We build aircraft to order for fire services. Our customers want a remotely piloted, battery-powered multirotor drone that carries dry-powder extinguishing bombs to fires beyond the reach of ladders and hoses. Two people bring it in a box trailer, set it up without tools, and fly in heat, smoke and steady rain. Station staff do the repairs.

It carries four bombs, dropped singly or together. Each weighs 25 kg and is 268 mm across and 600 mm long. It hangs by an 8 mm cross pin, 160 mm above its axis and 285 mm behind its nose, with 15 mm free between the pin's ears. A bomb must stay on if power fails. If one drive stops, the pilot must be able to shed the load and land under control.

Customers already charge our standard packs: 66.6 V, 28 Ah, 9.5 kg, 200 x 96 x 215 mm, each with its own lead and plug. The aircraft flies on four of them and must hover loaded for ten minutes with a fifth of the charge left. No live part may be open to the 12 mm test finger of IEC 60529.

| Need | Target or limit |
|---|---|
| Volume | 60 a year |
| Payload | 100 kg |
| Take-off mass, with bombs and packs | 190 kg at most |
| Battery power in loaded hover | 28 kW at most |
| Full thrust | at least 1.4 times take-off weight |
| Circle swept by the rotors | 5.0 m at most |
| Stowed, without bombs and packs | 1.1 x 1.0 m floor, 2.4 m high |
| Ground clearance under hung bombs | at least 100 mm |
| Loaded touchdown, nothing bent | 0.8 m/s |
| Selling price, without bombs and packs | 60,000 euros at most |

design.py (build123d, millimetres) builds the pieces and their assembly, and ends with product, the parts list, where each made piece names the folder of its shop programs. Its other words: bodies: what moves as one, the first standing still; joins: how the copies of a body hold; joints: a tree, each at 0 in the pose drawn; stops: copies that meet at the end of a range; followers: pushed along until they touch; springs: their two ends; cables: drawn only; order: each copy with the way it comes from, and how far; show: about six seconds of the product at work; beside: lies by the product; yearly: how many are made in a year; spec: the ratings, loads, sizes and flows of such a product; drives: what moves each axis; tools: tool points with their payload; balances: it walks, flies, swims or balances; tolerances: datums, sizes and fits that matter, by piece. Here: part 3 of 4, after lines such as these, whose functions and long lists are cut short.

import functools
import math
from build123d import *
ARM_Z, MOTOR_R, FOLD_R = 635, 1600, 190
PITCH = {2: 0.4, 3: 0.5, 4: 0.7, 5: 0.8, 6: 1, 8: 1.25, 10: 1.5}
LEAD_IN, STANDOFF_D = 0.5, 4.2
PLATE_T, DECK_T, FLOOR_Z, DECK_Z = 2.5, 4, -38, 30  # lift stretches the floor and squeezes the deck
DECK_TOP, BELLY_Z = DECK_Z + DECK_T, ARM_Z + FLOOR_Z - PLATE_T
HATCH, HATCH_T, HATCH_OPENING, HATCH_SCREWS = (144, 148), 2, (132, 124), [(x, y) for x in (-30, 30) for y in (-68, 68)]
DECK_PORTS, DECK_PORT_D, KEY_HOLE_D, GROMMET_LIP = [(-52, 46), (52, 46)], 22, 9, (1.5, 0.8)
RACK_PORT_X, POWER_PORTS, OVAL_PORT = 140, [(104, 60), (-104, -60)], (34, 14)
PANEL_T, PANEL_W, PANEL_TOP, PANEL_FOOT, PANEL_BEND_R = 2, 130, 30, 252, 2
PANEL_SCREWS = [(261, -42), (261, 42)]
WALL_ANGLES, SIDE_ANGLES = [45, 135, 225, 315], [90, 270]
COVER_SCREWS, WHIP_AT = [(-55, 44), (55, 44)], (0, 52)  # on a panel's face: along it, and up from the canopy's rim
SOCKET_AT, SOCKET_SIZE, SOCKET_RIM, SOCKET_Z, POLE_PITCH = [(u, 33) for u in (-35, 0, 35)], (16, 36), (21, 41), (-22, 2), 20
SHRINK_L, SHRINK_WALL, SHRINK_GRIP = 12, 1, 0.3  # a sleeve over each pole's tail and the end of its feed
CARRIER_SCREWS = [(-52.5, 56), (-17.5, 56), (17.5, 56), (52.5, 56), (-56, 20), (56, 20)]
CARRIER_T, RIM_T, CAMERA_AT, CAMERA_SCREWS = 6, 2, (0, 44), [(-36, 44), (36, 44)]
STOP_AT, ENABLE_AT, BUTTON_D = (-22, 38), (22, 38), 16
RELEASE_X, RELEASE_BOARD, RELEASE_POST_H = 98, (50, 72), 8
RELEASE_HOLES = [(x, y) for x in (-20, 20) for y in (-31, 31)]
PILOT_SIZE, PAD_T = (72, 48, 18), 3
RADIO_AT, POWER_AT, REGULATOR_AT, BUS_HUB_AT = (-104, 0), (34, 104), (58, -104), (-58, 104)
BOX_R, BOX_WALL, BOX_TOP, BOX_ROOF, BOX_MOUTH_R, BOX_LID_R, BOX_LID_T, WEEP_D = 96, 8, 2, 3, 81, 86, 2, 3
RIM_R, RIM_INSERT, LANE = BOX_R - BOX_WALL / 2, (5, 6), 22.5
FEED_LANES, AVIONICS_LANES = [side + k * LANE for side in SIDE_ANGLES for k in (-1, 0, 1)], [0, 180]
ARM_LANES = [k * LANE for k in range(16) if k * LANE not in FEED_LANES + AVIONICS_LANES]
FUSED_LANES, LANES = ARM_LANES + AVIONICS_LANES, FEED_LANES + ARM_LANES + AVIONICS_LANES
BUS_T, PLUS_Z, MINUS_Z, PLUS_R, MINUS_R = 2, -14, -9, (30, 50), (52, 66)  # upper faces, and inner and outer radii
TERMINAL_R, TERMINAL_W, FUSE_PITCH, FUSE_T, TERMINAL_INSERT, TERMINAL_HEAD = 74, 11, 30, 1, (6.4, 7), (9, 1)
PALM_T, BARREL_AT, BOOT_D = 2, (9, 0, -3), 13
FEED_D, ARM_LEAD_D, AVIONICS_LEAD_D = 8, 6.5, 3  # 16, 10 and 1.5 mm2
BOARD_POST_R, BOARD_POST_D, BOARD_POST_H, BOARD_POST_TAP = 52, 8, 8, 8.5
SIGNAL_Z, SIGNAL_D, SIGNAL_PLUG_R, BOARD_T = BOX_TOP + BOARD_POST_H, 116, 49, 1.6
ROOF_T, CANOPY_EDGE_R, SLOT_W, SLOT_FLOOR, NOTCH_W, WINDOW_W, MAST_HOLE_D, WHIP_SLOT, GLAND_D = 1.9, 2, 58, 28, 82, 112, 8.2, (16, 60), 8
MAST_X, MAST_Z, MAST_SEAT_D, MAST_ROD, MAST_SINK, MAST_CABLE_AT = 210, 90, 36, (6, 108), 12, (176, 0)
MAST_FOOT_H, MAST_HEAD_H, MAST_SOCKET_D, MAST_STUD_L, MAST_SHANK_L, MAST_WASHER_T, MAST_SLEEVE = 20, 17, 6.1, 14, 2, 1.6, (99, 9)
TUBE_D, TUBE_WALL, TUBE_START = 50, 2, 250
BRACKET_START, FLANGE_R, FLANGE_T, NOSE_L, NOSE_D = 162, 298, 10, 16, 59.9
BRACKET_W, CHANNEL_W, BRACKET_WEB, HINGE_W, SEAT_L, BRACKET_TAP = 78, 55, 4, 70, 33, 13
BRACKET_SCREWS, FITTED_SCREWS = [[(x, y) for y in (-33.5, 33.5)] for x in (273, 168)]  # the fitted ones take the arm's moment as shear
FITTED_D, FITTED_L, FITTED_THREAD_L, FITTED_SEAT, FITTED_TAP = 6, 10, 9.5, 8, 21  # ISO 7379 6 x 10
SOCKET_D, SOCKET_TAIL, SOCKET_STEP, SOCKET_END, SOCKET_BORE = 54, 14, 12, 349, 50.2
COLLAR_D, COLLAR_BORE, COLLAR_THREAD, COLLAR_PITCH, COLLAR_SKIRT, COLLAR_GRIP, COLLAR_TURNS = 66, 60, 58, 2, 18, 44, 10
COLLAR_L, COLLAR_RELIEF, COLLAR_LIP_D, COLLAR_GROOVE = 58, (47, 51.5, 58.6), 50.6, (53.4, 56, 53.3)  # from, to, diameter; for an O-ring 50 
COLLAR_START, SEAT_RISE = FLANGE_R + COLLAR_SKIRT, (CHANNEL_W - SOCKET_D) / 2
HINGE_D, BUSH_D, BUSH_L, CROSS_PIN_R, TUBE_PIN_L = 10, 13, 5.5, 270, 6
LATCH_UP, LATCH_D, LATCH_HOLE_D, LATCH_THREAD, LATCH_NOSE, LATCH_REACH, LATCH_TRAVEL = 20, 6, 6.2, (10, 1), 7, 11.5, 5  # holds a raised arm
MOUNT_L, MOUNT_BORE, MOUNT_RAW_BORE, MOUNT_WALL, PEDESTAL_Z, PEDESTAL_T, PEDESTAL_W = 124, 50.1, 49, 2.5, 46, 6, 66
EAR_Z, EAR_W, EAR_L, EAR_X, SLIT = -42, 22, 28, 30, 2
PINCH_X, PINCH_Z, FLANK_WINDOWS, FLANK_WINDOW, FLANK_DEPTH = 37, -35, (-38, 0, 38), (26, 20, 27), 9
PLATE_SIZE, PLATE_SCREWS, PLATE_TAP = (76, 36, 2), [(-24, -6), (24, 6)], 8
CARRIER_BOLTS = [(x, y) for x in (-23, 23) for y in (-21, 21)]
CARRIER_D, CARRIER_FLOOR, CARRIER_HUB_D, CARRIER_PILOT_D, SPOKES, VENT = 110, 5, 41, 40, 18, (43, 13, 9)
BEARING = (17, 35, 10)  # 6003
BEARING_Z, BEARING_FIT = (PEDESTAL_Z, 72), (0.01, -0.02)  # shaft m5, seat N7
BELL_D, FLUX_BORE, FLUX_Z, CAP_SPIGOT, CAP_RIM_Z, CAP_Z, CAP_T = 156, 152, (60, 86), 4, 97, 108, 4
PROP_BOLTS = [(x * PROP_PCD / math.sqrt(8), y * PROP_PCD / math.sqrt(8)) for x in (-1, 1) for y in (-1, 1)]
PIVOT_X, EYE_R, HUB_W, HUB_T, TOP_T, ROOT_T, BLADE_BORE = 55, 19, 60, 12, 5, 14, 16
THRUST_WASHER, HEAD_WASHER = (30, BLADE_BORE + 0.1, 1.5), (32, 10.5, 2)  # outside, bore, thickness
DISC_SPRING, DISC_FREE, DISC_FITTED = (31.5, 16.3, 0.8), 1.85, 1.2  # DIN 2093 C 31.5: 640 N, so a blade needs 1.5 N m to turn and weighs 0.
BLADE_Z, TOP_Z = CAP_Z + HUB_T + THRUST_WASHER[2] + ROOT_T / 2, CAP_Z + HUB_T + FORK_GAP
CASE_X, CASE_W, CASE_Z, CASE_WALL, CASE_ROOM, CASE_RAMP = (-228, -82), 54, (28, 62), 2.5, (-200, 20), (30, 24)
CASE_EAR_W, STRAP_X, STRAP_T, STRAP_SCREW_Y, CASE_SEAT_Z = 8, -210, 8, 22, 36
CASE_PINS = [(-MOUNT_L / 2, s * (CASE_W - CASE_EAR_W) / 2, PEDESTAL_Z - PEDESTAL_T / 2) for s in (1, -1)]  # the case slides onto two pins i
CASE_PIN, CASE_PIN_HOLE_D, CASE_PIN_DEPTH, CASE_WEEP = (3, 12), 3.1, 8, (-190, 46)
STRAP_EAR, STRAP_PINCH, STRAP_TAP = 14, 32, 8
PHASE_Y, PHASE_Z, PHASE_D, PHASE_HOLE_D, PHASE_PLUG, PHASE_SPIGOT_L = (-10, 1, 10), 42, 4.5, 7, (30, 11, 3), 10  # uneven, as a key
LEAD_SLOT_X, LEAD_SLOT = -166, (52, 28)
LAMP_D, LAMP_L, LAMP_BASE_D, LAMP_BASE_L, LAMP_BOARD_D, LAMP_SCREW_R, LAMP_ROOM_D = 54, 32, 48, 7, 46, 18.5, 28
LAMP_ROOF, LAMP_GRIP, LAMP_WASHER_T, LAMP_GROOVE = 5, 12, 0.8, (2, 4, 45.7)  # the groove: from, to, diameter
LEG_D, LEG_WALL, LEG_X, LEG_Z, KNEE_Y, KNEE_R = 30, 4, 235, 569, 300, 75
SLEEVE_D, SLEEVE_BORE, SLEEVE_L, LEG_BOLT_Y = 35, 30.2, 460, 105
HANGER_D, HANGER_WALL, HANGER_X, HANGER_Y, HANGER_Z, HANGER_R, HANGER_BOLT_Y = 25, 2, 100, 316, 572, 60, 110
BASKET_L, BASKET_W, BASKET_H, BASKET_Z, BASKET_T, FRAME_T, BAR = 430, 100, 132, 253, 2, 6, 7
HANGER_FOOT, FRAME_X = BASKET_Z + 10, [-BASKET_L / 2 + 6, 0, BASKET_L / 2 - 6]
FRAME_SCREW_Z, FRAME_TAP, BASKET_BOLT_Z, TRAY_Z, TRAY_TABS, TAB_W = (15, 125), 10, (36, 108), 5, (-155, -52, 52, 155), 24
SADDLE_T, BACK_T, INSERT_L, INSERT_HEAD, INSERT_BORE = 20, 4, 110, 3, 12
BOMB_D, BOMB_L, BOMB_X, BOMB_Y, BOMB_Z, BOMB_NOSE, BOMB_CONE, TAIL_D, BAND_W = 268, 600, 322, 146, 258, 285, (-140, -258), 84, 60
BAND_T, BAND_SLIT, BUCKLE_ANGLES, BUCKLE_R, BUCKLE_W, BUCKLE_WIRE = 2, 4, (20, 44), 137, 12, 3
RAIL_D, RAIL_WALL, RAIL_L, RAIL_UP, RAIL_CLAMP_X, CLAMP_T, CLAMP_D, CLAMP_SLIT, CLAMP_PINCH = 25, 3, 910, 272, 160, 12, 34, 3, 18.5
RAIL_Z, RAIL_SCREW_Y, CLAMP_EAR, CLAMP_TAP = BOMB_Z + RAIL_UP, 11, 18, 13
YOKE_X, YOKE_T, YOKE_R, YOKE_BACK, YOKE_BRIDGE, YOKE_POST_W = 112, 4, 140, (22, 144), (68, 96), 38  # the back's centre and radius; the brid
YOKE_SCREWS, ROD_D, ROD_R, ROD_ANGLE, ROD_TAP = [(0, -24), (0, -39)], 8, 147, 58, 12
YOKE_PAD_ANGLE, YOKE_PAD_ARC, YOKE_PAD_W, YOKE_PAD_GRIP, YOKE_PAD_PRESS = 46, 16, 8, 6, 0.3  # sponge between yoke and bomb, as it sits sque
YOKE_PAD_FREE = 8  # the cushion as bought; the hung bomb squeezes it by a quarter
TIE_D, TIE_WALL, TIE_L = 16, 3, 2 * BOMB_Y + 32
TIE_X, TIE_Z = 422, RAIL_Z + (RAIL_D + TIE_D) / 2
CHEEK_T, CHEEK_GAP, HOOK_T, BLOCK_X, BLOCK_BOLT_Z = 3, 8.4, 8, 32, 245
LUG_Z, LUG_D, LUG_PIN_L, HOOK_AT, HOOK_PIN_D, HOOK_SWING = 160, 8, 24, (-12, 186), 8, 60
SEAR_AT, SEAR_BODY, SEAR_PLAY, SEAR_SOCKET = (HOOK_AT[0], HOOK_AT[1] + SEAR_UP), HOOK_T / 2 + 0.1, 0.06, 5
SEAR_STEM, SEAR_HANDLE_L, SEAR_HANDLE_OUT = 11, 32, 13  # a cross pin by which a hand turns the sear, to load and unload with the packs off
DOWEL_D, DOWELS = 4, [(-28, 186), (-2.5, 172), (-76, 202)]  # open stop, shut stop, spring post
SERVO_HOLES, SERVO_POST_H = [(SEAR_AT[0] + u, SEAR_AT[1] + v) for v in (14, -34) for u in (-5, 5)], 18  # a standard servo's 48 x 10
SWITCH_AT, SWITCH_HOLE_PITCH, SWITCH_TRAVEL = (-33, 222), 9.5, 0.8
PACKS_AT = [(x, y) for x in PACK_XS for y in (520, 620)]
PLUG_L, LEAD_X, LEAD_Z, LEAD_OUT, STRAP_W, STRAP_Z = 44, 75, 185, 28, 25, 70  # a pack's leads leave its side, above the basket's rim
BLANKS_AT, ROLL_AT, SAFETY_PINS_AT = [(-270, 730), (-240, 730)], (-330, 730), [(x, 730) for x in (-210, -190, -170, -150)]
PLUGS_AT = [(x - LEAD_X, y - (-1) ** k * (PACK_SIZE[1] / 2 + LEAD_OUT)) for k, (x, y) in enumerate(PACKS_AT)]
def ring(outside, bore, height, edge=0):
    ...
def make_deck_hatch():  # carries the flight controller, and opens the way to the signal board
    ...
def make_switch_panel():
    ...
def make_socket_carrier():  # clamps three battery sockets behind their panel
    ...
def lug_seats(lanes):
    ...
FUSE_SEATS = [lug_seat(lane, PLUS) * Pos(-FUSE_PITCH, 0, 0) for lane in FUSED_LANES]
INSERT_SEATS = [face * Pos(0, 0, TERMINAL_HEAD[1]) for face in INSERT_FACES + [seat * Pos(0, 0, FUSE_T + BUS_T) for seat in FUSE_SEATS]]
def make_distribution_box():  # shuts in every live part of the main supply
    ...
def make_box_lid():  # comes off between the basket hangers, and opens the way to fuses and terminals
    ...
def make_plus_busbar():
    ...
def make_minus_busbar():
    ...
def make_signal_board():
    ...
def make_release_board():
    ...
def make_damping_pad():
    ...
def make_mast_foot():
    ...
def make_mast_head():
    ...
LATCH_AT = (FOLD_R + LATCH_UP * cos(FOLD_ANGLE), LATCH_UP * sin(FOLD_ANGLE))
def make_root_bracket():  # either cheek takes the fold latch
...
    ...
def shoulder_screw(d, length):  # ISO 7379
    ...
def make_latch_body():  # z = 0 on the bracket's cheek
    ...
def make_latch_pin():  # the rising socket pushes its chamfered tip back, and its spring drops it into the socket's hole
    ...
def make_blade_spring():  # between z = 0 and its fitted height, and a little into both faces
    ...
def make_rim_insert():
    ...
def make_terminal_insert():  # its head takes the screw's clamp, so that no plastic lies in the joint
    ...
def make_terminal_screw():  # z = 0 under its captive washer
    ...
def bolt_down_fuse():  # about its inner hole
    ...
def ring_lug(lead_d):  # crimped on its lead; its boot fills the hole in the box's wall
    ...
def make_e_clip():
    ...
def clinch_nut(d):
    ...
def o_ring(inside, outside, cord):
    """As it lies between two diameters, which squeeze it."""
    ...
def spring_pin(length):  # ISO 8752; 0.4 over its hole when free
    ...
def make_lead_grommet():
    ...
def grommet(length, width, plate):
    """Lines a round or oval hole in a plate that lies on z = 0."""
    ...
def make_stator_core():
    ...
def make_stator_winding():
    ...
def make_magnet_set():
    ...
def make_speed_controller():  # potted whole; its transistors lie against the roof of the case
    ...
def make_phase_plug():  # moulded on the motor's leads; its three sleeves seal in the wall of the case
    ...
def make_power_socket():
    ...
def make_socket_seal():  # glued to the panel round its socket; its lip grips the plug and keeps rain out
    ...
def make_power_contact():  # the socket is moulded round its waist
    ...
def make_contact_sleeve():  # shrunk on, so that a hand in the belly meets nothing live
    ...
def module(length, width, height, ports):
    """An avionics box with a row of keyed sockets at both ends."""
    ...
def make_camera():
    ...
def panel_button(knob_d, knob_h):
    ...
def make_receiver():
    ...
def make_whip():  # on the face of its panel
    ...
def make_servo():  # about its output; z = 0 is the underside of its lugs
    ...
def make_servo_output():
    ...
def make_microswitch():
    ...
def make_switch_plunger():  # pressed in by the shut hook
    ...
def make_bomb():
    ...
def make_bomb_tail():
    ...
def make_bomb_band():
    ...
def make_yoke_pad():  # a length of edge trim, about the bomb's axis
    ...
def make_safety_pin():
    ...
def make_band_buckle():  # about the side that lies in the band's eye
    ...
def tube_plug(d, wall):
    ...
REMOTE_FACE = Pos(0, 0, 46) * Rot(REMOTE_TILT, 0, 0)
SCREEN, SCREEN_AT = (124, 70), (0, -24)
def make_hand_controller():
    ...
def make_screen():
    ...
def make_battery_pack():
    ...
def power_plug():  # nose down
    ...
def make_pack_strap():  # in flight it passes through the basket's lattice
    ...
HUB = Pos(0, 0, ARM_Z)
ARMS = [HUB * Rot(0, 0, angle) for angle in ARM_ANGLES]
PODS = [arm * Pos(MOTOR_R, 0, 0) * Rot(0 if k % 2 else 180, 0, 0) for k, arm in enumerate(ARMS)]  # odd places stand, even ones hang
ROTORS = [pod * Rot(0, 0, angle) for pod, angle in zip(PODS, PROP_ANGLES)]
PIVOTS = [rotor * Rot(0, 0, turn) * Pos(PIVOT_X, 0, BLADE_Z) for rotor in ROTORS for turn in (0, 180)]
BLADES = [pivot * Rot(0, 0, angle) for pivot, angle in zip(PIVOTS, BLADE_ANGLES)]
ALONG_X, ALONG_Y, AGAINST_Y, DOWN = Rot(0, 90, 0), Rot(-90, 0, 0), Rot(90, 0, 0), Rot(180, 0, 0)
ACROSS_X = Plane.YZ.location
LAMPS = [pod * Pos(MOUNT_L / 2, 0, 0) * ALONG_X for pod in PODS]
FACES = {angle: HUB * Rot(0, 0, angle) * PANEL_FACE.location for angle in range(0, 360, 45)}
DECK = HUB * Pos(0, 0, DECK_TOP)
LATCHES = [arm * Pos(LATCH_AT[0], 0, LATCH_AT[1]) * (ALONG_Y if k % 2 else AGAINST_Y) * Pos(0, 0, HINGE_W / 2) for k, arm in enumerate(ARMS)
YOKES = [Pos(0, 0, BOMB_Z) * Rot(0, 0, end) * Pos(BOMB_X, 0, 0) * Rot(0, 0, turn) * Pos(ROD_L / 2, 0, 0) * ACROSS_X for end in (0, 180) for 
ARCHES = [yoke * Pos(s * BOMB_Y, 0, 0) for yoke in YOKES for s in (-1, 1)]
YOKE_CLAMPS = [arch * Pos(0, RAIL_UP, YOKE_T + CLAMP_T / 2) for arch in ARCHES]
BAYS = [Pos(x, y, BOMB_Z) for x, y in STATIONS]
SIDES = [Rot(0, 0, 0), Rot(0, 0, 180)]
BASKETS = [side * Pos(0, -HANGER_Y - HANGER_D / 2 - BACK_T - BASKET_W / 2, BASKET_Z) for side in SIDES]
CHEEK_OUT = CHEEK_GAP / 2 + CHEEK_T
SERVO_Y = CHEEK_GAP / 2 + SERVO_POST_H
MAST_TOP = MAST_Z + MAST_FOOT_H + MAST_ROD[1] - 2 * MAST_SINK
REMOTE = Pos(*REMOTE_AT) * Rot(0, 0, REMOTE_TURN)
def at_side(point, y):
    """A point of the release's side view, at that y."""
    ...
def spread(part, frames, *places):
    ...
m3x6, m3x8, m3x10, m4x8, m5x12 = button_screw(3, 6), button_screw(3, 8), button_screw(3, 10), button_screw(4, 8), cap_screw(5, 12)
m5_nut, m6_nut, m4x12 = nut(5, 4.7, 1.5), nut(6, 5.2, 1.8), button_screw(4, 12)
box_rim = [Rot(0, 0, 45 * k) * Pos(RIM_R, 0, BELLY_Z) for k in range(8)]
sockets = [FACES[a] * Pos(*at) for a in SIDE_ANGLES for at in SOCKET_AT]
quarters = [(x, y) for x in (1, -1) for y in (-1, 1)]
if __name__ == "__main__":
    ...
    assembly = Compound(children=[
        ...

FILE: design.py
        HUB * Rot(0, 0, 180) * make_switch_panel(),  # Switch panel-1
        *spread(clinch_nut(4), [HUB * Rot(0, 0, a) for a in FACES], *[Pos(*at, FLOOR_Z + PANEL_T) for at in PANEL_SCREWS]),  # Panel nut
        *spread(clinch_nut(4), [FACES[a] for a in WALL_ANGLES], *[Pos(*at, -PANEL_T) * DOWN for at in COVER_SCREWS]),  # Canopy nut
        *spread(m4x8, [HUB * Rot(0, 0, a) for a in FACES], *[Pos(*at, FLOOR_Z - PLATE_T) * DOWN for at in PANEL_SCREWS]),  # Panel screw
        *spread(make_socket_carrier(), [FACES[a] * Pos(0, 0, -PANEL_T) for a in SIDE_ANGLES]),  # Socket carrier
        *spread(m3x8, [FACES[a] for a in SIDE_ANGLES], *[Pos(*at) for at in CARRIER_SCREWS]),  # Socket screw
        *spread(make_power_socket(), sockets),  # Power socket
        *spread(make_socket_seal(), sockets),  # Socket seal
        *spread(make_power_contact(), sockets, *[Pos(0, s * POLE_PITCH / 2, 0) for s in (1, -1)]),  # Power contact
        *spread(make_contact_sleeve(), sockets, *[Pos(0, s * POLE_PITCH / 2, 0) for s in (1, -1)]),  # Contact sleeve
        FACES[0] * Pos(*CAMERA_AT) * make_camera(),  # Camera-1
        *spread(m3x8, [FACES[0]], *[Pos(*at, -PANEL_T) * DOWN for at in CAMERA_SCREWS]),  # Camera screw
        FACES[180] * Pos(*STOP_AT) * panel_button(24, 12),  # Stop button-1
        FACES[180] * Pos(*ENABLE_AT) * panel_button(13, 5),  # Release switch-1
        *spread(nut(BUTTON_D, 3), [FACES[180]], *[Pos(*at, -PANEL_T) * DOWN for at in (STOP_AT, ENABLE_AT)]),  # Button nut
        HUB * make_distribution_box(),  # Distribution box-1
        *spread(make_rim_insert(), box_rim, Pos(0, 0, PLATE_T) * DOWN),  # Rim insert
        *spread(m4x8, box_rim[::2], DOWN),  # Box screw
        Pos(0, 0, BELLY_Z - BOX_LID_T) * make_box_lid(),  # Box lid-1
        *spread(button_screw(4, 10), box_rim[1::2], Pos(0, 0, -BOX_LID_T) * DOWN),  # Box lid screw
        *spread(make_terminal_insert(), [HUB], *INSERT_SEATS),  # Terminal insert
        HUB * Pos(0, 0, MINUS_Z - BUS_T) * make_minus_busbar(),  # Minus busbar-1
        HUB * Pos(0, 0, PLUS_Z - BUS_T) * make_plus_busbar(),  # Plus busbar-1
        *spread(bolt_down_fuse(), [HUB], *FUSE_SEATS[:len(ARM_LANES)]),  # Arm fuse
        *spread(bolt_down_fuse(), [HUB], *FUSE_SEATS[len(ARM_LANES):]),  # Avionics fuse
        *spread(make_terminal_screw(), [HUB * seat * DOWN for seat in FUSE_SEATS]),  # Busbar screw
        *spread(ring_lug(FEED_D), [HUB], *lug_seats(FEED_LANES)),  # Feed terminal
        *spread(ring_lug(ARM_LEAD_D), [HUB], *lug_seats(ARM_LANES)),  # Arm terminal
        *spread(ring_lug(AVIONICS_LEAD_D), [HUB], *lug_seats(AVIONICS_LANES)),  # Avionics terminal
        *spread(make_terminal_screw(), [HUB * seat * Pos(0, 0, -PALM_T) * DOWN for seat in lug_seats(LANES)]),  # Terminal screw
        HUB * Pos(0, 0, SIGNAL_Z) * make_signal_board(),  # Signal board-1
        *spread(m3x8, [HUB * Rot(0, 0, 90 * k) * Pos(BOARD_POST_R, 0, SIGNAL_Z + BOARD_T) for k in range(4)]),  # Signal board screw
        *spread(ring(STANDOFF_D, 3, RELEASE_POST_H), [HUB * Pos(RELEASE_X + x, y, DECK_Z) for x, y in RELEASE_HOLES]),  # Deck standoff
        HUB * Pos(RELEASE_X, 0, DECK_Z + RELEASE_POST_H) * make_release_board(),  # Release board-1
        *spread(m3x6, [HUB * Pos(RELEASE_X + x, y, DECK_Z + RELEASE_POST_H + BOARD_T) for x, y in RELEASE_HOLES]),  # Release board screw
        DECK * make_deck_hatch(),  # Deck hatch-1
        *spread(m3x6, [DECK * Pos(*at, HATCH_T) for at in HATCH_SCREWS]),  # Hatch screw
        *spread(grommet(DECK_PORT_D, DECK_PORT_D, HATCH_T), [DECK * Pos(*at) for at in DECK_PORTS]),  # Hatch grommet
        *spread(grommet(*OVAL_PORT, DECK_T), [HUB * Pos(0, 0, DECK_Z)], Pos(RACK_PORT_X, 0) * Rot(0, 0, 90), *[Pos(*at) for at in POWER_PORTS]),  # Deck grommet
        Pos(RACK_PORT_X, 0, BELLY_Z) * Rot(0, 0, 90) * grommet(*OVAL_PORT, PLATE_T),  # Belly grommet-1
        HUB * Pos(*MAST_CABLE_AT, MAST_SLEEVE[0]) * ring(GLAND_D + 0.1, 3, MAST_SLEEVE[1]),  # Canopy grommet-1
        DECK * Pos(0, 0, HATCH_T) * make_damping_pad(),  # Damping pad-1
        DECK * Pos(0, 0, HATCH_T + PAD_T) * module(*PILOT_SIZE, 3),  # Flight controller-1
        DECK * Pos(*RADIO_AT) * module(62, 56, 24, 3),  # Radio-1
        *spread(module(56, 44, 16, 3), [DECK * side * Pos(*POWER_AT) for side in SIDES]),  # Power module
        DECK * Pos(*REGULATOR_AT) * module(44, 32, 16, 1),  # Servo regulator-1
        DECK * Pos(*BUS_HUB_AT) * module(64, 50, 16, 3),  # Bus hub-1
        HUB * Pos(MAST_X, 0, MAST_Z) * make_mast_foot(),  # Mast foot-1
        HUB * Pos(MAST_X, 0, MAST_Z - ROOF_T) * DOWN * ring(16, 8.4, MAST_WASHER_T),  # Mast washer-1
        HUB * Pos(MAST_X, 0, MAST_Z - ROOF_T - MAST_WASHER_T) * DOWN * nut(8, 6.8, 2.4),  # Mast nut-1
        HUB * Pos(MAST_X, 0, MAST_Z + MAST_FOOT_H - MAST_SINK) * rod(*MAST_ROD),  # Mast rod-1
        HUB * Pos(MAST_X, 0, MAST_TOP) * make_mast_head(),  # Mast head-1
        HUB * Pos(MAST_X, 0, MAST_TOP + MAST_HEAD_H) * make_receiver(),  # Satellite receiver-1
        FACES[WALL_ANGLES[1]] * Pos(*WHIP_AT) * make_whip(),  # Whip antenna-1
        FACES[WALL_ANGLES[1]] * Pos(*WHIP_AT, -PANEL_T) * DOWN * nut(6, 3),  # Whip nut-1

        *spread(make_root_bracket(), ARMS),  # Root bracket
        *spread(m5x12, ARMS, *[Pos(*at, FLOOR_Z - PLATE_T) * DOWN for at in BRACKET_SCREWS]),  # Lower root screw
        *spread(button_screw(5, 12), ARMS, *[Pos(*at, DECK_TOP) for at in BRACKET_SCREWS]),  # Upper root screw
        *spread(shoulder_screw(FITTED_D, FITTED_L), ARMS, *[Pos(*at, FLOOR_Z - PLATE_T) * DOWN for at in FITTED_SCREWS]),  # Lower fitted screw
        *spread(shoulder_screw(FITTED_D, FITTED_L), ARMS, *[Pos(*at, DECK_TOP) for at in FITTED_SCREWS]),  # Upper fitted screw
        *spread(shoulder_screw(HINGE_D, HINGE_W), ARMS, Pos(FOLD_R, HINGE_W / 2, 0) * ALONG_Y),  # Hinge screw
        *spread(nut(8, 6.8, 2.4), ARMS, Pos(FOLD_R, -HINGE_W / 2, 0) * AGAINST_Y),  # Hinge nut
        *spread(make_latch_body(), LATCHES),  # Latch body

        *spread(make_latch_pin(), LATCHES),  # Latch pin
        *spread(make_arm_socket(), ARMS, Pos(FOLD_R, 0, 0) * ALONG_X),  # Arm socket
        *spread(ring(BUSH_D + 0.04, HINGE_D + 0.02, BUSH_L), ARMS, *[Pos(FOLD_R, 0, 0) * way * Pos(0, 0, CHANNEL_W / 2 - 0.2 - BUSH_L) for way in (ALONG_Y, AGAINST_Y)]),  # Hinge bush
        *spread(make_lock_collar(), ARMS, Pos(FLANGE_R, 0, 0) * ALONG_X),  # Lock collar
        *spread(o_ring(TUBE_D, COLLAR_GROOVE[2], 2), ARMS, Pos(FLANGE_R + sum(COLLAR_GROOVE[:2]) / 2, 0, 0) * ALONG_X),  # Collar seal
        *spread(make_arm_tube(), PODS),  # Arm tube
        *spread(spring_pin(TUBE_PIN_L), ARMS, *[Pos(CROSS_PIN_R, 0, 0) * way * Pos(0, 0, SOCKET_D / 2 - TUBE_PIN_L) for way in (ALONG_Y, AGAINST_Y)]),  # Cross pin

        *spread(make_motor_mount(), PODS),  # Motor mount
        *spread(cap_screw(5, 20), PODS, *[Pos(x, -EAR_W / 2, PINCH_Z) * AGAINST_Y for x in (-PINCH_X, PINCH_X)]),  # Mount screw
        *spread(spring_pin(TUBE_PIN_L), PODS, Pos(0, -MOUNT_BORE / 2 - MOUNT_WALL, 0) * ALONG_Y),  # Mount pin
        *spread(make_mount_plate(), PODS, Pos(0, 0, EAR_Z)),  # Mount plate
        *spread(m3x8, PODS, *[Pos(*at, EAR_Z - PLATE_SIZE[2]) * DOWN for at in PLATE_SCREWS]),  # Mount plate screw
        *spread(make_controller_strap(), PODS, Pos(STRAP_X, 0, 0) * ACROSS_X),  # Controller strap
        *spread(cap_screw(3, 14), PODS, Pos(STRAP_X, -STRAP_EAR / 2, -STRAP_PINCH) * AGAINST_Y),  # Strap screw
        *spread(make_lead_grommet(), PODS, Pos(LEAD_SLOT_X, 0, 0)),  # Lead grommet
        *spread(make_controller_case(), PODS),  # Controller case
        *spread(make_speed_controller(), PODS),  # Speed controller
        *spread(make_controller_lid(), PODS, Pos(0, 0, CASE_Z[0])),  # Controller lid
        *spread(cap_screw(3, 14), PODS, *[Pos(STRAP_X, s * STRAP_SCREW_Y, CASE_SEAT_Z) for s in (1, -1)]),  # Case screw
        *spread(rod(*CASE_PIN), PODS, *[Pos(*at) * Pos(-CASE_PIN[1] / 2, 0, 0) * ALONG_X for at in CASE_PINS]),  # Case pin
        *spread(make_phase_plug(), PODS, Pos(CASE_X[1], 0, PHASE_Z)),  # Phase plug
        *spread(make_stator_carrier(), PODS),  # Stator carrier
        *spread(m5x12, PODS, *[Pos(*at, PEDESTAL_Z + CARRIER_FLOOR) for at in CARRIER_BOLTS]),  # Motor screw
        *spread(make_stator_core(), PODS),  # Stator core
        *spread(make_stator_winding(), PODS),  # Stator winding
        *spread(ring(BEARING[1], 22.9, BEARING[2], 0.3), PODS, *[Pos(0, 0, z) for z in BEARING_Z]),  # Bearing outer ring
        *spread(ring(22.8, BEARING[0], BEARING[2], 0.3), ROTORS, *[Pos(0, 0, z) for z in BEARING_Z]),  # Bearing inner ring
        *spread(make_bearing_spacer(), ROTORS, Pos(0, 0, BEARING_Z[0] + BEARING[2])),  # Bearing spacer
        *spread(make_motor_shaft(), ROTORS),  # Motor shaft
        *spread(make_bearing_retainer(), ROTORS, Pos(0, 0, PEDESTAL_Z)),  # Bearing retainer
        *spread(button_screw(8, 16), ROTORS, Pos(0, 0, PEDESTAL_Z - 3) * DOWN),  # Retainer screw
        *spread(make_flux_ring(), ROTORS),  # Flux ring
        *spread(make_magnet_set(), ROTORS),  # Magnet set
        *spread(make_bell_cap(), ROTORS),  # Bell cap
        *spread(make_propeller_hub(), ROTORS, Pos(0, 0, CAP_Z)),  # Propeller hub
        *spread(make_hub_top_plate(), ROTORS, Pos(0, 0, TOP_Z)),  # Hub top plate
        *spread(button_screw(5, 45), ROTORS, *[Pos(*at, TOP_Z + TOP_T) for at in PROP_BOLTS]),  # Propeller screw
        *spread(button_screw(10, 40), PIVOTS, Pos(0, 0, TOP_Z + TOP_T + HEAD_WASHER[2] - BLADE_Z)),  # Blade screw
        *spread(ring(*HEAD_WASHER), PIVOTS, Pos(0, 0, TOP_Z + TOP_T - BLADE_Z)),  # Head washer
        *spread(ring(*THRUST_WASHER), PIVOTS, Pos(0, 0, -ROOT_T / 2 - THRUST_WASHER[2]), Pos(0, 0, ROOT_T / 2)),  # Blade washer
        *spread(make_blade_spring(), PIVOTS, Pos(0, 0, ROOT_T / 2 + THRUST_WASHER[2])),  # Blade spring
        *spread(make_blade_sleeve(), PIVOTS, Pos(0, 0, -ROOT_T / 2 - THRUST_WASHER[2])),  # Blade sleeve
        *spread(make_upper_blade(), [p for k, p in enumerate(BLADES) if k // 2 % 2]),  # Upper blade
        *spread(make_lower_blade(), [p for k, p in enumerate(BLADES) if not k // 2 % 2], DOWN),  # Lower blade
        *spread(make_lamp_base(), LAMPS),  # Lamp base
        *spread(o_ring(LAMP_GROOVE[2], LAMP_BASE_D, 1.5), LAMPS, Pos(0, 0, 3)),  # Lamp seal
        *spread(make_lamp_board(), LAMPS, Pos(0, 0, LAMP_BASE_L)),  # Lamp board
        *spread(make_lamp_lens(), LAMPS),  # Lamp lens
        *spread(ring(5.8, 3, LAMP_WASHER_T), LAMPS, *[Pos(s * LAMP_SCREW_R, 0, LAMP_BASE_L + BOARD_T + LAMP_GRIP) for s in (1, -1)]),  # Lamp washer
        *spread(cap_screw(3, 20), LAMPS, *[Pos(s * LAMP_SCREW_R, 0, LAMP_BASE_L + BOARD_T + LAMP_GRIP + LAMP_WASHER_T) for s in (1, -1)]),  # Lamp screw

        *spread(make_skid(), SIDES),  # Skid
        *spread(make_skid_wrap(), SIDES),  # Skid wrap
        *spread(make_leg_sleeve(), [Pos(s * LEG_X, 0, LEG_Z) for s in (1, -1)]),  # Leg sleeve
        *spread(make_leg_saddle(), [Pos(x * LEG_X, y * LEG_BOLT_Y, LEG_Z) * AGAINST_Y for x, y in quarters], *SIDES),  # Leg saddle
        *spread(cap_screw(6, 65), [Pos(x * LEG_X, y * LEG_BOLT_Y, ARM_Z + FLOOR_Z) for x, y in quarters]),  # Leg bolt
        *spread(m6_nut, [Pos(x * LEG_X, y * LEG_BOLT_Y, 2 * LEG_Z - BELLY_Z) * DOWN for x, y in quarters]),  # Leg nut
        *spread(make_basket_hanger(), [Pos(s * HANGER_X, 0, 0) for s in (1, -1)]),  # Basket hanger
        *spread(make_hanger_insert(), [Pos(x * HANGER_X, y * HANGER_Y, HANGER_FOOT) for x, y in quarters]),  # Hanger insert
        *spread(make_hanger_saddle(), [Pos(x * HANGER_X, y * HANGER_BOLT_Y, HANGER_Z) * AGAINST_Y for x, y in quarters], *SIDES),  # Hanger saddle
        *spread(cap_screw(6, 60), [Pos(x * HANGER_X, y * HANGER_BOLT_Y, ARM_Z + FLOOR_Z) for x, y in quarters]),  # Hanger bolt
        *spread(m6_nut, [Pos(x * HANGER_X, y * HANGER_BOLT_Y, 2 * HANGER_Z - BELLY_Z) * DOWN for x, y in quarters]),  # Hanger nut
        *spread(make_basket_back(), BASKETS, Pos(0, BASKET_W / 2 + BACK_T, 0) * AGAINST_Y),  # Basket back
        *spread(make_basket_side(), BASKETS, Pos(0, -BASKET_W / 2, 0) * AGAINST_Y),  # Basket side
        *spread(make_basket_frame(), BASKETS, *[Pos(x, 0, 0) * ACROSS_X for x in FRAME_X]),  # Basket frame
        *spread(make_basket_floor(), BASKETS, Pos(0, 0, TRAY_Z)),  # Basket floor
        *spread(m3x10, BASKETS, *[Pos(x, 0, z) * way * Pos(0, 0, BASKET_W / 2 + wall) for way, wall in ((ALONG_Y, BACK_T), (AGAINST_Y, BASKET_T)) for x in FRAME_X for z in FRAME_SCREW_Z]),  # Basket screw
        *spread(button_screw(5, 40), BASKETS, *[Pos(x, BASKET_W / 2, z) * AGAINST_Y for x in (-HANGER_X, HANGER_X) for z in BASKET_BOLT_Z]),  # Basket bolt
        *spread(m5_nut, BASKETS, *[Pos(x, BASKET_W / 2 + BACK_T + HANGER_D, z) * ALONG_Y for x in (-HANGER_X, HANGER_X) for z in BASKET_BOLT_Z]),  # Basket nut

        *spread(make_rail(), [Pos(0, s * BOMB_Y, RAIL_Z) for s in (-1, 1)]),  # Rail
        *spread(tube_plug(RAIL_D, RAIL_WALL), [Pos(x * RAIL_L / 2, y * BOMB_Y, RAIL_Z) * Rot(0, 90 * x, 0) for x, y in quarters]),  # Rail plug
        *spread(make_rail_clamp(), [Pos(x * RAIL_CLAMP_X, y * BOMB_Y, RAIL_Z) * ACROSS_X for x, y in quarters]),  # Rail clamp
        *spread(cap_screw(4, 18), [Pos(x * RAIL_CLAMP_X, y * BOMB_Y - CLAMP_EAR / 2, RAIL_Z - CLAMP_PINCH) * AGAINST_Y for x, y in quarters]),  # Rail pinch screw
        *spread(m5x12, [Pos(x * RAIL_CLAMP_X, y * BOMB_Y, ARM_Z + FLOOR_Z) for x, y in quarters], Pos(0, -RAIL_SCREW_Y, 0), Pos(0, RAIL_SCREW_Y, 0)),  # Rail screw
        *spread(make_cross_tie(), [Pos(s * TIE_X, 0, TIE_Z) for s in (1, -1)]),  # Cross tie
        *spread(tube_plug(TIE_D, TIE_WALL), [Pos(x * TIE_X, y * TIE_L / 2, TIE_Z) * Rot(-90 * y, 0, 0) for x, y in quarters]),  # Tie plug
        *spread(cap_screw(5, 50), [Pos(x * TIE_X, y * BOMB_Y, TIE_Z + TIE_D / 2) for x, y in quarters]),  # Tie bolt
        *spread(m5_nut, [Pos(x * TIE_X, y * BOMB_Y, RAIL_Z - RAIL_D / 2) * DOWN for x, y in quarters]),  # Tie nut
        *spread(make_sway_yoke(), YOKES),  # Sway yoke
        *spread(make_yoke_clamp(), YOKE_CLAMPS),  # Yoke clamp
        *spread(cap_screw(4, 18), YOKE_CLAMPS, Pos(-CLAMP_EAR / 2, CLAMP_PINCH, 0) * Rot(0, -90, 0)),  # Yoke pinch screw
        *spread(m4x12, ARCHES, *[Pos(x, RAIL_UP + y, 0) * DOWN for x, y in YOKE_SCREWS]),  # Yoke screw
        *spread(make_yoke_pad(), ARCHES, *[Pos(0, 0, YOKE_T / 2) * Rot(0, 0, 90 + s * YOKE_PAD_ANGLE - YOKE_PAD_ARC / 2) for s in (1, -1)]),  # Yoke pad
        *spread(make_guard_rod(), BAYS, *[Pos(0, *at) * ALONG_X for at in RODS_AT]),  # Guard rod
        *spread(m4x12, ARCHES, *[Pos(*at, YOKE_T) for at in RODS_AT]),  # Guard rod screw
        *spread(make_release_clamp(), BAYS, *[Pos(s * BLOCK_X, 0, RAIL_UP) * ACROSS_X for s in (1, -1)]),  # Release clamp
        *spread(cap_screw(4, 18), BAYS, *[Pos(s * BLOCK_X, -CLAMP_EAR / 2, RAIL_UP + CLAMP_PINCH) * AGAINST_Y for s in (1, -1)]),  # Release pinch screw
        *spread(make_release_cheek(), BAYS, *[Pos(0, y, 0) * AGAINST_Y for y in (-CHEEK_GAP / 2, CHEEK_OUT)]),  # Release cheek
        *spread(cap_screw(5, 25), BAYS, *[Pos(s * BLOCK_X, -CHEEK_OUT, BLOCK_BOLT_Z) * AGAINST_Y for s in (1, -1)]),  # Cheek bolt
        *spread(m5_nut, BAYS, *[Pos(s * BLOCK_X, CHEEK_OUT, BLOCK_BOLT_Z) * ALONG_Y for s in (1, -1)]),  # Cheek nut
        *spread(spring_pin(14), BAYS, *[at_side(at, 7) * AGAINST_Y for at in DOWELS]),  # Release dowel
        *spread(make_release_hook(), BAYS, at_side(HOOK_AT, 0) * AGAINST_Y),  # Release hook
        *spread(make_hook_pin(), BAYS, at_side(HOOK_AT, -CHEEK_OUT) * AGAINST_Y),  # Hook pin
        *spread(make_e_clip(), BAYS, at_side(HOOK_AT, CHEEK_OUT + 0.825) * AGAINST_Y),  # Hook pin clip
        *spread(make_hook_spring(), BAYS, at_side(DOWELS[2], 0) * Pos(DOWEL_D / 2, 0, 0) * ALONG_X),  # Hook spring
        *spread(make_sear(), BAYS, at_side(SEAR_AT, 0) * AGAINST_Y),  # Sear
        *spread(spring_pin(SEAR_HANDLE_L), BAYS, at_side(SEAR_AT, SEAR_HANDLE_OUT) * Pos(-SEAR_HANDLE_L / 2, 0, 0) * ALONG_X),  # Sear pin
        *spread(ring(STANDOFF_D, 3, SERVO_POST_H), BAYS, *[at_side(at, -CHEEK_GAP / 2) * AGAINST_Y for at in SERVO_HOLES]),  # Servo standoff
        *spread(make_servo(), BAYS, at_side(SEAR_AT, -SERVO_Y) * AGAINST_Y),  # Servo case
        *spread(make_servo_output(), BAYS, at_side(SEAR_AT, -CHEEK_OUT - 0.7) * AGAINST_Y),  # Servo output
        *spread(m3x8, BAYS, *[at_side(at, -SERVO_Y - 2.5) * AGAINST_Y for at in SERVO_HOLES]),  # Servo screw
        *spread(make_microswitch(), BAYS, at_side(SWITCH_AT, -CHEEK_GAP / 2) * AGAINST_Y),  # Hook switch
        *spread(make_switch_plunger(), BAYS, at_side(SWITCH_AT, -CHEEK_GAP / 2) * AGAINST_Y),  # Switch plunger
        *spread(cap_screw(2, 8), BAYS, *[at_side(at, -CHEEK_OUT) * AGAINST_Y for at in SWITCH_HOLES]),  # Hook switch screw
        *spread(make_bomb(), BAYS),  # Bomb
        *spread(make_bomb_tail(), BAYS),  # Bomb tail
        *spread(make_bomb_band(), BAYS),  # Bomb band
        *spread(make_band_buckle(), BAYS, *[side * Rot(a, 0, 0) * Pos(0, 0, BUCKLE_R) for side in SIDES for a in BUCKLE_ANGLES]),  # Band buckle
        *spread(rod(LUG_D, LUG_PIN_L), BAYS, Pos(0, LUG_PIN_L / 2, LUG_Z) * AGAINST_Y),  # Lug pin

        REMOTE * make_hand_controller(),  # Hand controller-1
        REMOTE * REMOTE_FACE * Pos(*SCREEN_AT) * make_screen(),  # Hand controller screen-1
        *spread(make_battery_pack(), [Pos(*at) for at in PACKS_AT]),  # Battery pack
        *spread(power_plug(), [Pos(*at) * Rot(0, 0, 90) for at in PLUGS_AT]),  # Pack plug
        *spread(make_pack_strap(), [Pos(*at, STRAP_Z) for at in PACKS_AT]),  # Pack strap
        *spread(power_plug(), [Pos(*at) for at in BLANKS_AT]),  # Blanking plug
        *spread(make_safety_pin(), [Pos(*at) for at in SAFETY_PINS_AT]),  # Safety pin
        Pos(*ROLL_AT) * ring(70, 20, STRAP_W),  # Transport strap-1
    ])


# ---------------------------------------------------------------- The product
def of(name, unit=0, each=1):
    """The copies of a piece that belong to one arm, basket or release."""
    return [f"{name}-{unit * each + k + 1}" for k in range(each)]


def point(frame, *local):
    return tuple((frame * Pos(*local or (0, 0, 0))).position)


def way(frame, *local):
    return tuple(Vector(point(frame, *local)) - Vector(point(frame)))


def put(copies, direction=None, travel=30):
    copies = [copies] if isinstance(copies, str) else copies
    return {"put": copies, "from": direction, "travel": travel} if direction else {"put": copies}


def group(name, steps, direction, travel):
    return [{"group": name, "steps": steps}, put("@" + name, direction, travel)]


def made(name, material, finish, **more):
    return {name: {"folder": name.lower().replace(" ", "_"), "material": material, "finish": finish, **more}}


def bought(names, what, finish=None, grams=None, **more):
    return {name: {"bought": what, **({"finish": finish} if finish else {}), **({"grams": grams} if grams else {}), **more} for name in names.split(", ")}


def thread(d, start, end, male=False, pitch=None):
    return {"male": male, "d": d, "pitch": pitch or PITCH[d], "from": start, "to": end}


ALLOY, STRONG, SHEET, MILD, STAINLESS, INSULATOR = "aluminium 6061-T6", "aluminium 7075-T6", "aluminium 5052-H32", "mild steel S235", "stainless steel 303", "PC V0"
BLACK, GRAPHITE, GREY, PAINTED = "#1c1d20 anodised", "#303236 anodised", "#74767c anodised", "#1c1d20 paint"
BRIGHT, RED, STEEL, DARK = "aluminium", "#e8203c plastic", "stainless steel", "#202226 plastic"
MOTOR = "frameless outrunner motor 144 x 15, 36 slots 42 poles, 50 rpm/V, for 18S, 120 A peak, with sealed three-pole plug"
LATCH = "indexing plunger M10 x 1, 6 mm pin, sprung, with knob"
SERVO, SWITCH = "waterproof servo 7.4 V 2 A, 3.4 N m, 6 mm double-D shaft", "sealed microswitch 30 V 0.1 A, 0.5 N"
PACK = "lithium pack 18S 66.6 V 28 Ah, 280 A, 420 A peak, with 300 A fuse, protection board with interlocked output switch, thermistor, lead and keyed plug"
BOMB, SOCKET, CONTROLLER = "dry powder extinguishing bomb 268 x 600", "touch-proof panel socket with rubber plug seal, two 9 mm poles and five signal pins, 100 V 160 A, 350 A peak", "hand controller with 5.5 inch screen"

pieces = {
    **made("Lower plate", STRONG, BLACK), **made("Upper plate", STRONG, BLACK), **made("Deck hatch", STRONG, BLACK), **made("Canopy", "ASA", RED),
    **made("Wall panel", SHEET, BLACK), **made("Socket panel", SHEET, BLACK), **made("Camera panel", SHEET, BLACK), **made("Switch panel", SHEET, BLACK),
    **made("Socket carrier", "acetal (POM)", DARK), **made("Damping pad", "foam", "grey foam"),
    **made("Distribution box", INSULATOR, DARK), **made("Box lid", INSULATOR, DARK), **made("Plus busbar", "copper", "tin"), **made("Minus busbar", "copper", "tin"),
    **made("Signal board", "FR4", "green plastic"), **made("Release board", "FR4", "green plastic"), **made("Lamp board", "FR4", "white plastic"),
    **made("Mast foot", ALLOY, BRIGHT, threads=[thread(8, (0, 0, -MAST_STUD_L), (0, 0, -MAST_SHANK_L), True)]), **made("Mast head", ALLOY, BLACK),
    **made("Root bracket", STRONG, BRIGHT, threads=[thread(LATCH_THREAD[0], *[(LATCH_AT[0], s * w / 2, LATCH_AT[1]) for w in (HINGE_W, CHANNEL_W)], False, LATCH_THREAD[1]) for s in (1, -1)]),
    **made("Arm socket", STRONG, BRIGHT, threads=[thread(COLLAR_THREAD, (0, 0, SOCKET_END - FOLD_R), (0, 0, COLLAR_START - FOLD_R), True, COLLAR_PITCH)]),
    **made("Lock collar", ALLOY, GRAPHITE, threads=[thread(COLLAR_THREAD, (0, 0, COLLAR_SKIRT), (0, 0, COLLAR_RELIEF[0]), False, COLLAR_PITCH)]),
    **made("Motor mount", ALLOY, BLACK), **made("Mount plate", SHEET, GREY), **made("Controller strap", ALLOY, BLACK),
    **made("Controller case", ALLOY, BLACK), **made("Controller lid", SHEET, BLACK), **made("Stator carrier", ALLOY, BRIGHT),
    **made("Motor shaft", STAINLESS, STEEL), **made("Bearing retainer", STAINLESS, STEEL), **made("Bearing spacer", STAINLESS, STEEL), **made("Flux ring", MILD, PAINTED), **made("Bell cap", ALLOY, GRAPHITE),
    **made("Propeller hub", STRONG, BLACK), **made("Hub top plate", STRONG, GREY),
    **made("Blade sleeve", STAINLESS, STEEL),
    **made("Lamp base", ALLOY, BRIGHT), **made("Lamp lens", "PC", "clear"),
    **made("Skid", STRONG, BLACK), **made("Leg sleeve", STRONG, BLACK), **made("Leg saddle", ALLOY, BLACK), **made("Basket hanger", ALLOY, BLACK), **made("Hanger saddle", ALLOY, BLACK),
    **made("Hanger insert", ALLOY, BLACK), **made("Basket back", STRONG, BLACK), **made("Basket side", SHEET, BLACK), **made("Basket frame", SHEET, BLACK), **made("Basket floor", SHEET, BLACK),
    **made("Rail", ALLOY, BLACK), **made("Rail clamp", ALLOY, BLACK), **made("Cross tie", ALLOY, BLACK), **made("Sway yoke", STRONG, BLACK), **made("Yoke clamp", ALLOY, BLACK), **made("Guard rod", ALLOY, BLACK),
    **made("Release clamp", ALLOY, BLACK), **made("Release cheek", STRONG, BLACK), **made("Release hook", "stainless steel 420", STEEL),
    **made("Sear", "stainless steel 420", STEEL), **made("Hook pin", STAINLESS, STEEL), **made("Hook spring", "stainless steel 304", STEEL),

    **bought("Canopy screw", "ISO7380 M4x8", STEEL), **bought("Box screw, Panel screw", "ISO7380 M4x8"), **bought("Panel nut, Canopy nut", "CLINCH M4"),
    **bought("Socket screw, Camera screw, Mount plate screw, Signal board screw, Servo screw", "ISO7380 M3x8", STEEL), **bought("Release board screw, Hatch screw", "ISO7380 M3x6"),
    **bought("Basket screw", "ISO7380 M3x10", STEEL), **bought("Upper root screw", "ISO7380 M5x12", STEEL), **bought("Basket bolt", "ISO7380 M5x40", STEEL),
    **bought("Propeller screw", "ISO7380 M5x45", "blackened steel"), **bought("Retainer screw", "ISO7380 M8x16"), **bought("Blade screw", "ISO7380 M10x40", STEEL),
    **bought("Lower root screw, Motor screw, Rail screw", "ISO4762 M5x12", STEEL), **bought("Mount screw", "ISO4762 M5x20", "blackened steel"),
    **bought("Strap screw, Case screw", "ISO4762 M3x14", "blackened steel"), **bought("Lamp screw", "ISO4762 M3x20", STEEL), **bought("Hook switch screw", "ISO4762 M2x8", STEEL),
    **bought("Rail pinch screw, Release pinch screw, Yoke pinch screw", "ISO4762 M4x18", STEEL), **bought("Tie bolt", "ISO4762 M5x50", "blackened steel"), **bought("Cheek bolt", "ISO4762 M5x25", STEEL),
    **bought("Leg bolt", "ISO4762 M6x65", STEEL), **bought("Hanger bolt", "ISO4762 M6x60", STEEL),
    **bought("Post nut", "ISO10511 M4"), **bought("Mast nut", "ISO7040 M8"), **bought("Mast washer", "ISO7089 M8"), **bought("Basket nut, Cheek nut, Tie nut", "ISO7040 M5", STEEL), **bought("Leg nut, Hanger nut", "ISO7040 M6", STEEL),
    **bought("Hinge nut", "ISO7040 M8", STEEL), **bought("Yoke screw, Guard rod screw", "ISO7380 M4x12", "blackened steel"), **bought("Box lid screw", "ISO7380 M4x10", STEEL),
    **bought("Case pin", f"ISO2338 {CASE_PIN[0]}x{CASE_PIN[1]}"), **bought("Sear pin", f"ISO 8752 spring pin {DOWEL_D} x {SEAR_HANDLE_L}", STEEL, material="stainless steel 420"),
    **bought("Cross pin, Mount pin", f"ISO 8752 spring pin {DOWEL_D} x {TUBE_PIN_L}", STEEL, material="stainless steel 420"),
    **bought("Release dowel", f"ISO 8752 spring pin {DOWEL_D} x 14", STEEL, material="stainless steel 420"), **bought("Hook pin clip", "DIN6799 6"),
    **bought("Upper blade", "carbon and epoxy laminate blade for a 50 inch folding propeller, anticlockwise, 16 mm eye, 3200 rpm", "#7c8188 plastic", 275),
    **bought("Lower blade", "carbon and epoxy laminate blade for a 50 inch folding propeller, clockwise, 16 mm eye, 3200 rpm", "#7c8188 plastic", 275),
    **bought("Blade washer", "filled polymer thrust washer 16 x 30 x 1.5", DARK, material="PA6-GF30"), **bought("Head washer", "aluminium washer 10.5 x 32 x 2", GREY, material=ALLOY),
    **bought("Blade spring", f"DIN 2093 disc spring C 31.5 x 16.3 x 0.8, free height {DISC_FREE}", STEEL, material="stainless spring steel 301", flexible=True),
    **bought("Lower fitted screw, Upper fitted screw", f"ISO 7379 shoulder screw {FITTED_D} x {FITTED_L}, M5, 12.9, zinc flake", "zinc steel", 6, material="alloy steel 42CrMo4",
             threads=[thread(5, (0, 0, -FITTED_L), (0, 0, -FITTED_L - FITTED_THREAD_L), True)]),
    **bought("Latch body", LATCH, STEEL, 10, threads=[thread(LATCH_THREAD[0], (0, 0, 0), (0, 0, -LATCH_NOSE), True, LATCH_THREAD[1])]), **bought("Latch pin", LATCH, STEEL, 8),
    **bought("Yoke pad", f"self-adhesive EPDM sponge edge trim for 4 mm plate, {YOKE_PAD_FREE} mm cushion", "black rubber", 1, material="foam"), **bought("Safety pin", "ball-lock pin 5 x 15 with streamer", "red plastic", 10),
    **bought("Deck standoff", f"STANDOFF M3x{RELEASE_POST_H}"), **bought("Servo standoff", f"STANDOFF M3x{SERVO_POST_H}"),
    **bought("Bearing outer ring, Bearing inner ring", "BEARING 6003"), **bought("Collar seal", "O-ring 50 x 2", "black rubber", 0.6, material="rubber EPDM"), **bought("Lamp seal", "O-ring 45 x 1.5", "black rubber", 0.4, material="rubber EPDM"),
    **bought("Hinge screw", "ISO 7379 shoulder screw 10 x 70, M8", STEEL, 56, material="stainless steel 304", threads=[thread(8, (0, 0, -HINGE_W), (0, 0, -HINGE_W - 13), True)]),
    **bought("Lamp washer", "nylon sealing washer 3 x 5.8 x 0.8", "white plastic", material="PA6"), **bought("Canopy grommet", "sleeve grommet 8 x 3", "black rubber", material="rubber EPDM"),
    **bought("Hatch grommet", "grommet 22 x 2", "black rubber", material="rubber EPDM"), **bought("Deck grommet", "oval grommet 34 x 14 x 4", "black rubber", material="rubber EPDM"),
    **bought("Belly grommet", "oval grommet 34 x 14 x 2.5", "black rubber", material="rubber EPDM"),
    **bought("Hinge bush", "plain bronze bush 10 x 13", "bronze", material="sintered bronze"),
    **bought("Whip nut", "ISO4035 M6"), **bought("Lead grommet", "oval grommet 52 x 28", "black rubber", material="rubber EPDM"),
    **bought("Arm tube", "carbon fibre tube 50 x 46, cut and drilled", "#34383c plastic", 655), **bought("Mast rod", "carbon fibre rod 6 mm", DARK, 5),
    **bought("Stator core", MOTOR, "#26282b paint", 460), **bought("Stator winding", MOTOR, "copper", 240), **bought("Magnet set", MOTOR, STEEL, 135), **bought("Phase plug", MOTOR, "black rubber", 8),
    **bought("Speed controller", "potted field-oriented speed controller 100 V 150 A, IP67, isolated pulse and CAN inputs, 12 V lamp output", DARK, 105),
    **bought("Power socket", SOCKET, DARK, 9), **bought("Socket seal", SOCKET, "black rubber", 3, material="rubber EPDM"), **bought("Power contact", SOCKET, "brass", 10, material="brass C360"),
    **bought("Contact sleeve", f"adhesive-lined EPDM heat-shrink sleeve, 12 to 6 mm, {SHRINK_L} long", "black rubber", material="rubber EPDM"),
    **bought("Rim insert", f"INSERT M4x{RIM_INSERT[1]}"),
    **bought("Terminal insert", "headed knurled brass insert M5 x 7", "brass", material="brass C360", threads=[thread(5, (0, 0, -TERMINAL_HEAD[1]), (0, 0, TERMINAL_INSERT[1]))]),
    **bought("Terminal screw, Busbar screw", "socket head screw M5 x 10 with captive conical washer", STEEL, material="stainless steel 304", threads=[thread(5, (0, 0, 0), (0, 0, -9), True)]),
    **bought("Arm fuse", "bolt-down fuse 150 A 100 V DC, 30 mm centres", DARK, 6), **bought("Avionics fuse", "bolt-down fuse 15 A 100 V DC, 30 mm centres", DARK, 5),
    **bought("Feed terminal", "crimp ring terminal 16 mm2 M5 with sealing boot", "tin", 8), **bought("Arm terminal", "crimp ring terminal 10 mm2 M5 with sealing boot", "tin", 7),
    **bought("Avionics terminal", "crimp ring terminal 1.5 mm2 M5 with sealing boot", "tin", 5),
    **bought("Flight controller", "flight controller 5 V 5 W, IP67, two supply inputs, triple inertial unit, and barometer behind a membrane", "#44474c paint", 90), **bought("Radio", "video and control radio 12 V 8 W, IP67, cooled through its base", DARK, 110),
    **bought("Power module", "power module, IP67, 20 to 100 V in, 12 V 5 A and 5 V 3 A out, battery output fused at 5 A", DARK, 55),
    **bought("Servo regulator", "regulator, IP67, 20 to 100 V in, 7.4 V 12 A out", DARK, 45),
    **bought("Bus hub", "CAN bus hub 12 V 0.5 W, IP67", DARK, 45), **bought("Satellite receiver", "satellite receiver and compass 5 V 1 W, IP67", "#8c8690 plastic", 45),
    **bought("Camera", "pilot's camera with two lamps 12 V 6 W, IP67", DARK, 85, threads=[thread(3, (u, 0, 0), (u, 0, 8)) for u, _ in CAMERA_SCREWS]),
    **bought("Whip antenna", "swivel whip antenna 2.4 GHz on a bulkhead coax socket, M6", DARK, 18, threads=[thread(6, (0, 0, 0), (0, 0, -8), True)]),
    **bought("Stop button", "sealed latching stop button 16 mm, two normally open poles, 36 V 2 A", "red plastic", 16, threads=[thread(BUTTON_D, (0, 0, 0), (0, 0, -14), True, 1)]),
    **bought("Release switch", "sealed latching push button 16 mm, 36 V 10 A", STEEL, 14, threads=[thread(BUTTON_D, (0, 0, 0), (0, 0, -14), True, 1)]),
    **bought("Button nut", "panel nut M16 x 1", STEEL, 3, threads=[thread(BUTTON_D, (0, 0, 0), (0, 0, 3), False, 1)]),
    **bought("Skid wrap", "white foam tape", "#eceef2 plastic", 25, material="foam"), **bought("Rail plug", "ribbed tube plug 25 x 3", DARK, 3, material="HDPE"),
    **bought("Tie plug", "ribbed tube plug 16 x 3", DARK, 1, material="HDPE"),
    **bought("Servo case", SERVO, "#2f4f9a plastic", 60), **bought("Servo output", SERVO, STEEL, 3),

    **bought("Switch plunger", SWITCH, "red plastic", 0.1), **bought("Hook switch", SWITCH, DARK, 2, threads=[thread(2, (x - SWITCH_AT[0], z - SWITCH_AT[1], 0), (x - SWITCH_AT[0], z - SWITCH_AT[1], -6.4)) for x, z in SWITCH_HOLES]),
    **bought("Bomb", BOMB, RED, 24300), **bought("Bomb tail", BOMB, "#303236 plastic", 400),
    **bought("Bomb band", BOMB, PAINTED, 260), **bought("Band buckle", BOMB, STEEL, 8), **bought("Lug pin", f"ISO2338 {LUG_D}x{LUG_PIN_L}"),
    **bought("Hand controller", CONTROLLER, "#2c3236 plastic", 800), **bought("Hand controller screen", CONTROLLER, "#3c4488 plastic", 50),
    **bought("Battery pack", PACK, "#3a3d42 plastic", 9470), **bought("Pack plug", PACK, DARK, 30), **bought("Blanking plug", "blanking plug for the panel socket, with interlock link", DARK, 8),
    **bought("Pack strap", "hook-and-loop strap 25 x 750", DARK, 15, material="fabric"), **bought("Transport strap", "cinch strap 25 x 1800, rolled", DARK, 50, material="fabric"),
}

# To fold: swing the blades back along their arm, run the collar off, and raise the arm until its latch drops in. The strap steadies the eight on the road.
UP, UNDER, FORE, AFT, LEFT, RIGHT = (0, 0, 1), (0, 0, -1), (1, 0, 0), (-1, 0, 0), (0, 1, 0), (0, -1, 0)
ON_ARM = {"Arm socket": 1, "Hinge bush": 2, "Arm tube": 1, "Cross pin": 2, "Motor mount": 1, "Mount screw": 2, "Mount pin": 1, "Mount plate": 1, "Mount plate screw": 2,
          "Controller strap": 1, "Strap screw": 1, "Lead grommet": 1, "Controller case": 1, "Speed controller": 1, "Controller lid": 1, "Case screw": 2, "Case pin": 2, "Phase plug": 1,
          "Stator carrier": 1, "Motor screw": 4, "Stator core": 1, "Stator winding": 1, "Bearing outer ring": 2, "Lamp base": 1, "Lamp seal": 1, "Lamp board": 1, "Lamp lens": 1, "Lamp washer": 2, "Lamp screw": 2}
ON_ROTOR = {"Bearing inner ring": 2, "Bearing spacer": 1, "Motor shaft": 1, "Bearing retainer": 1, "Retainer screw": 1, "Flux ring": 1, "Magnet set": 1, "Bell cap": 1, "Propeller hub": 1,
            "Hub top plate": 1, "Propeller screw": 4, "Blade screw": 2, "Head washer": 2, "Blade washer": 4, "Blade spring": 2, "Blade sleeve": 2}
bodies, joints, joins, stops, followers, drives, springs, cables, arm_steps, release_steps = {"frame": ["Lower plate-1"]}, [], [], [], [], [], [], [], [], []
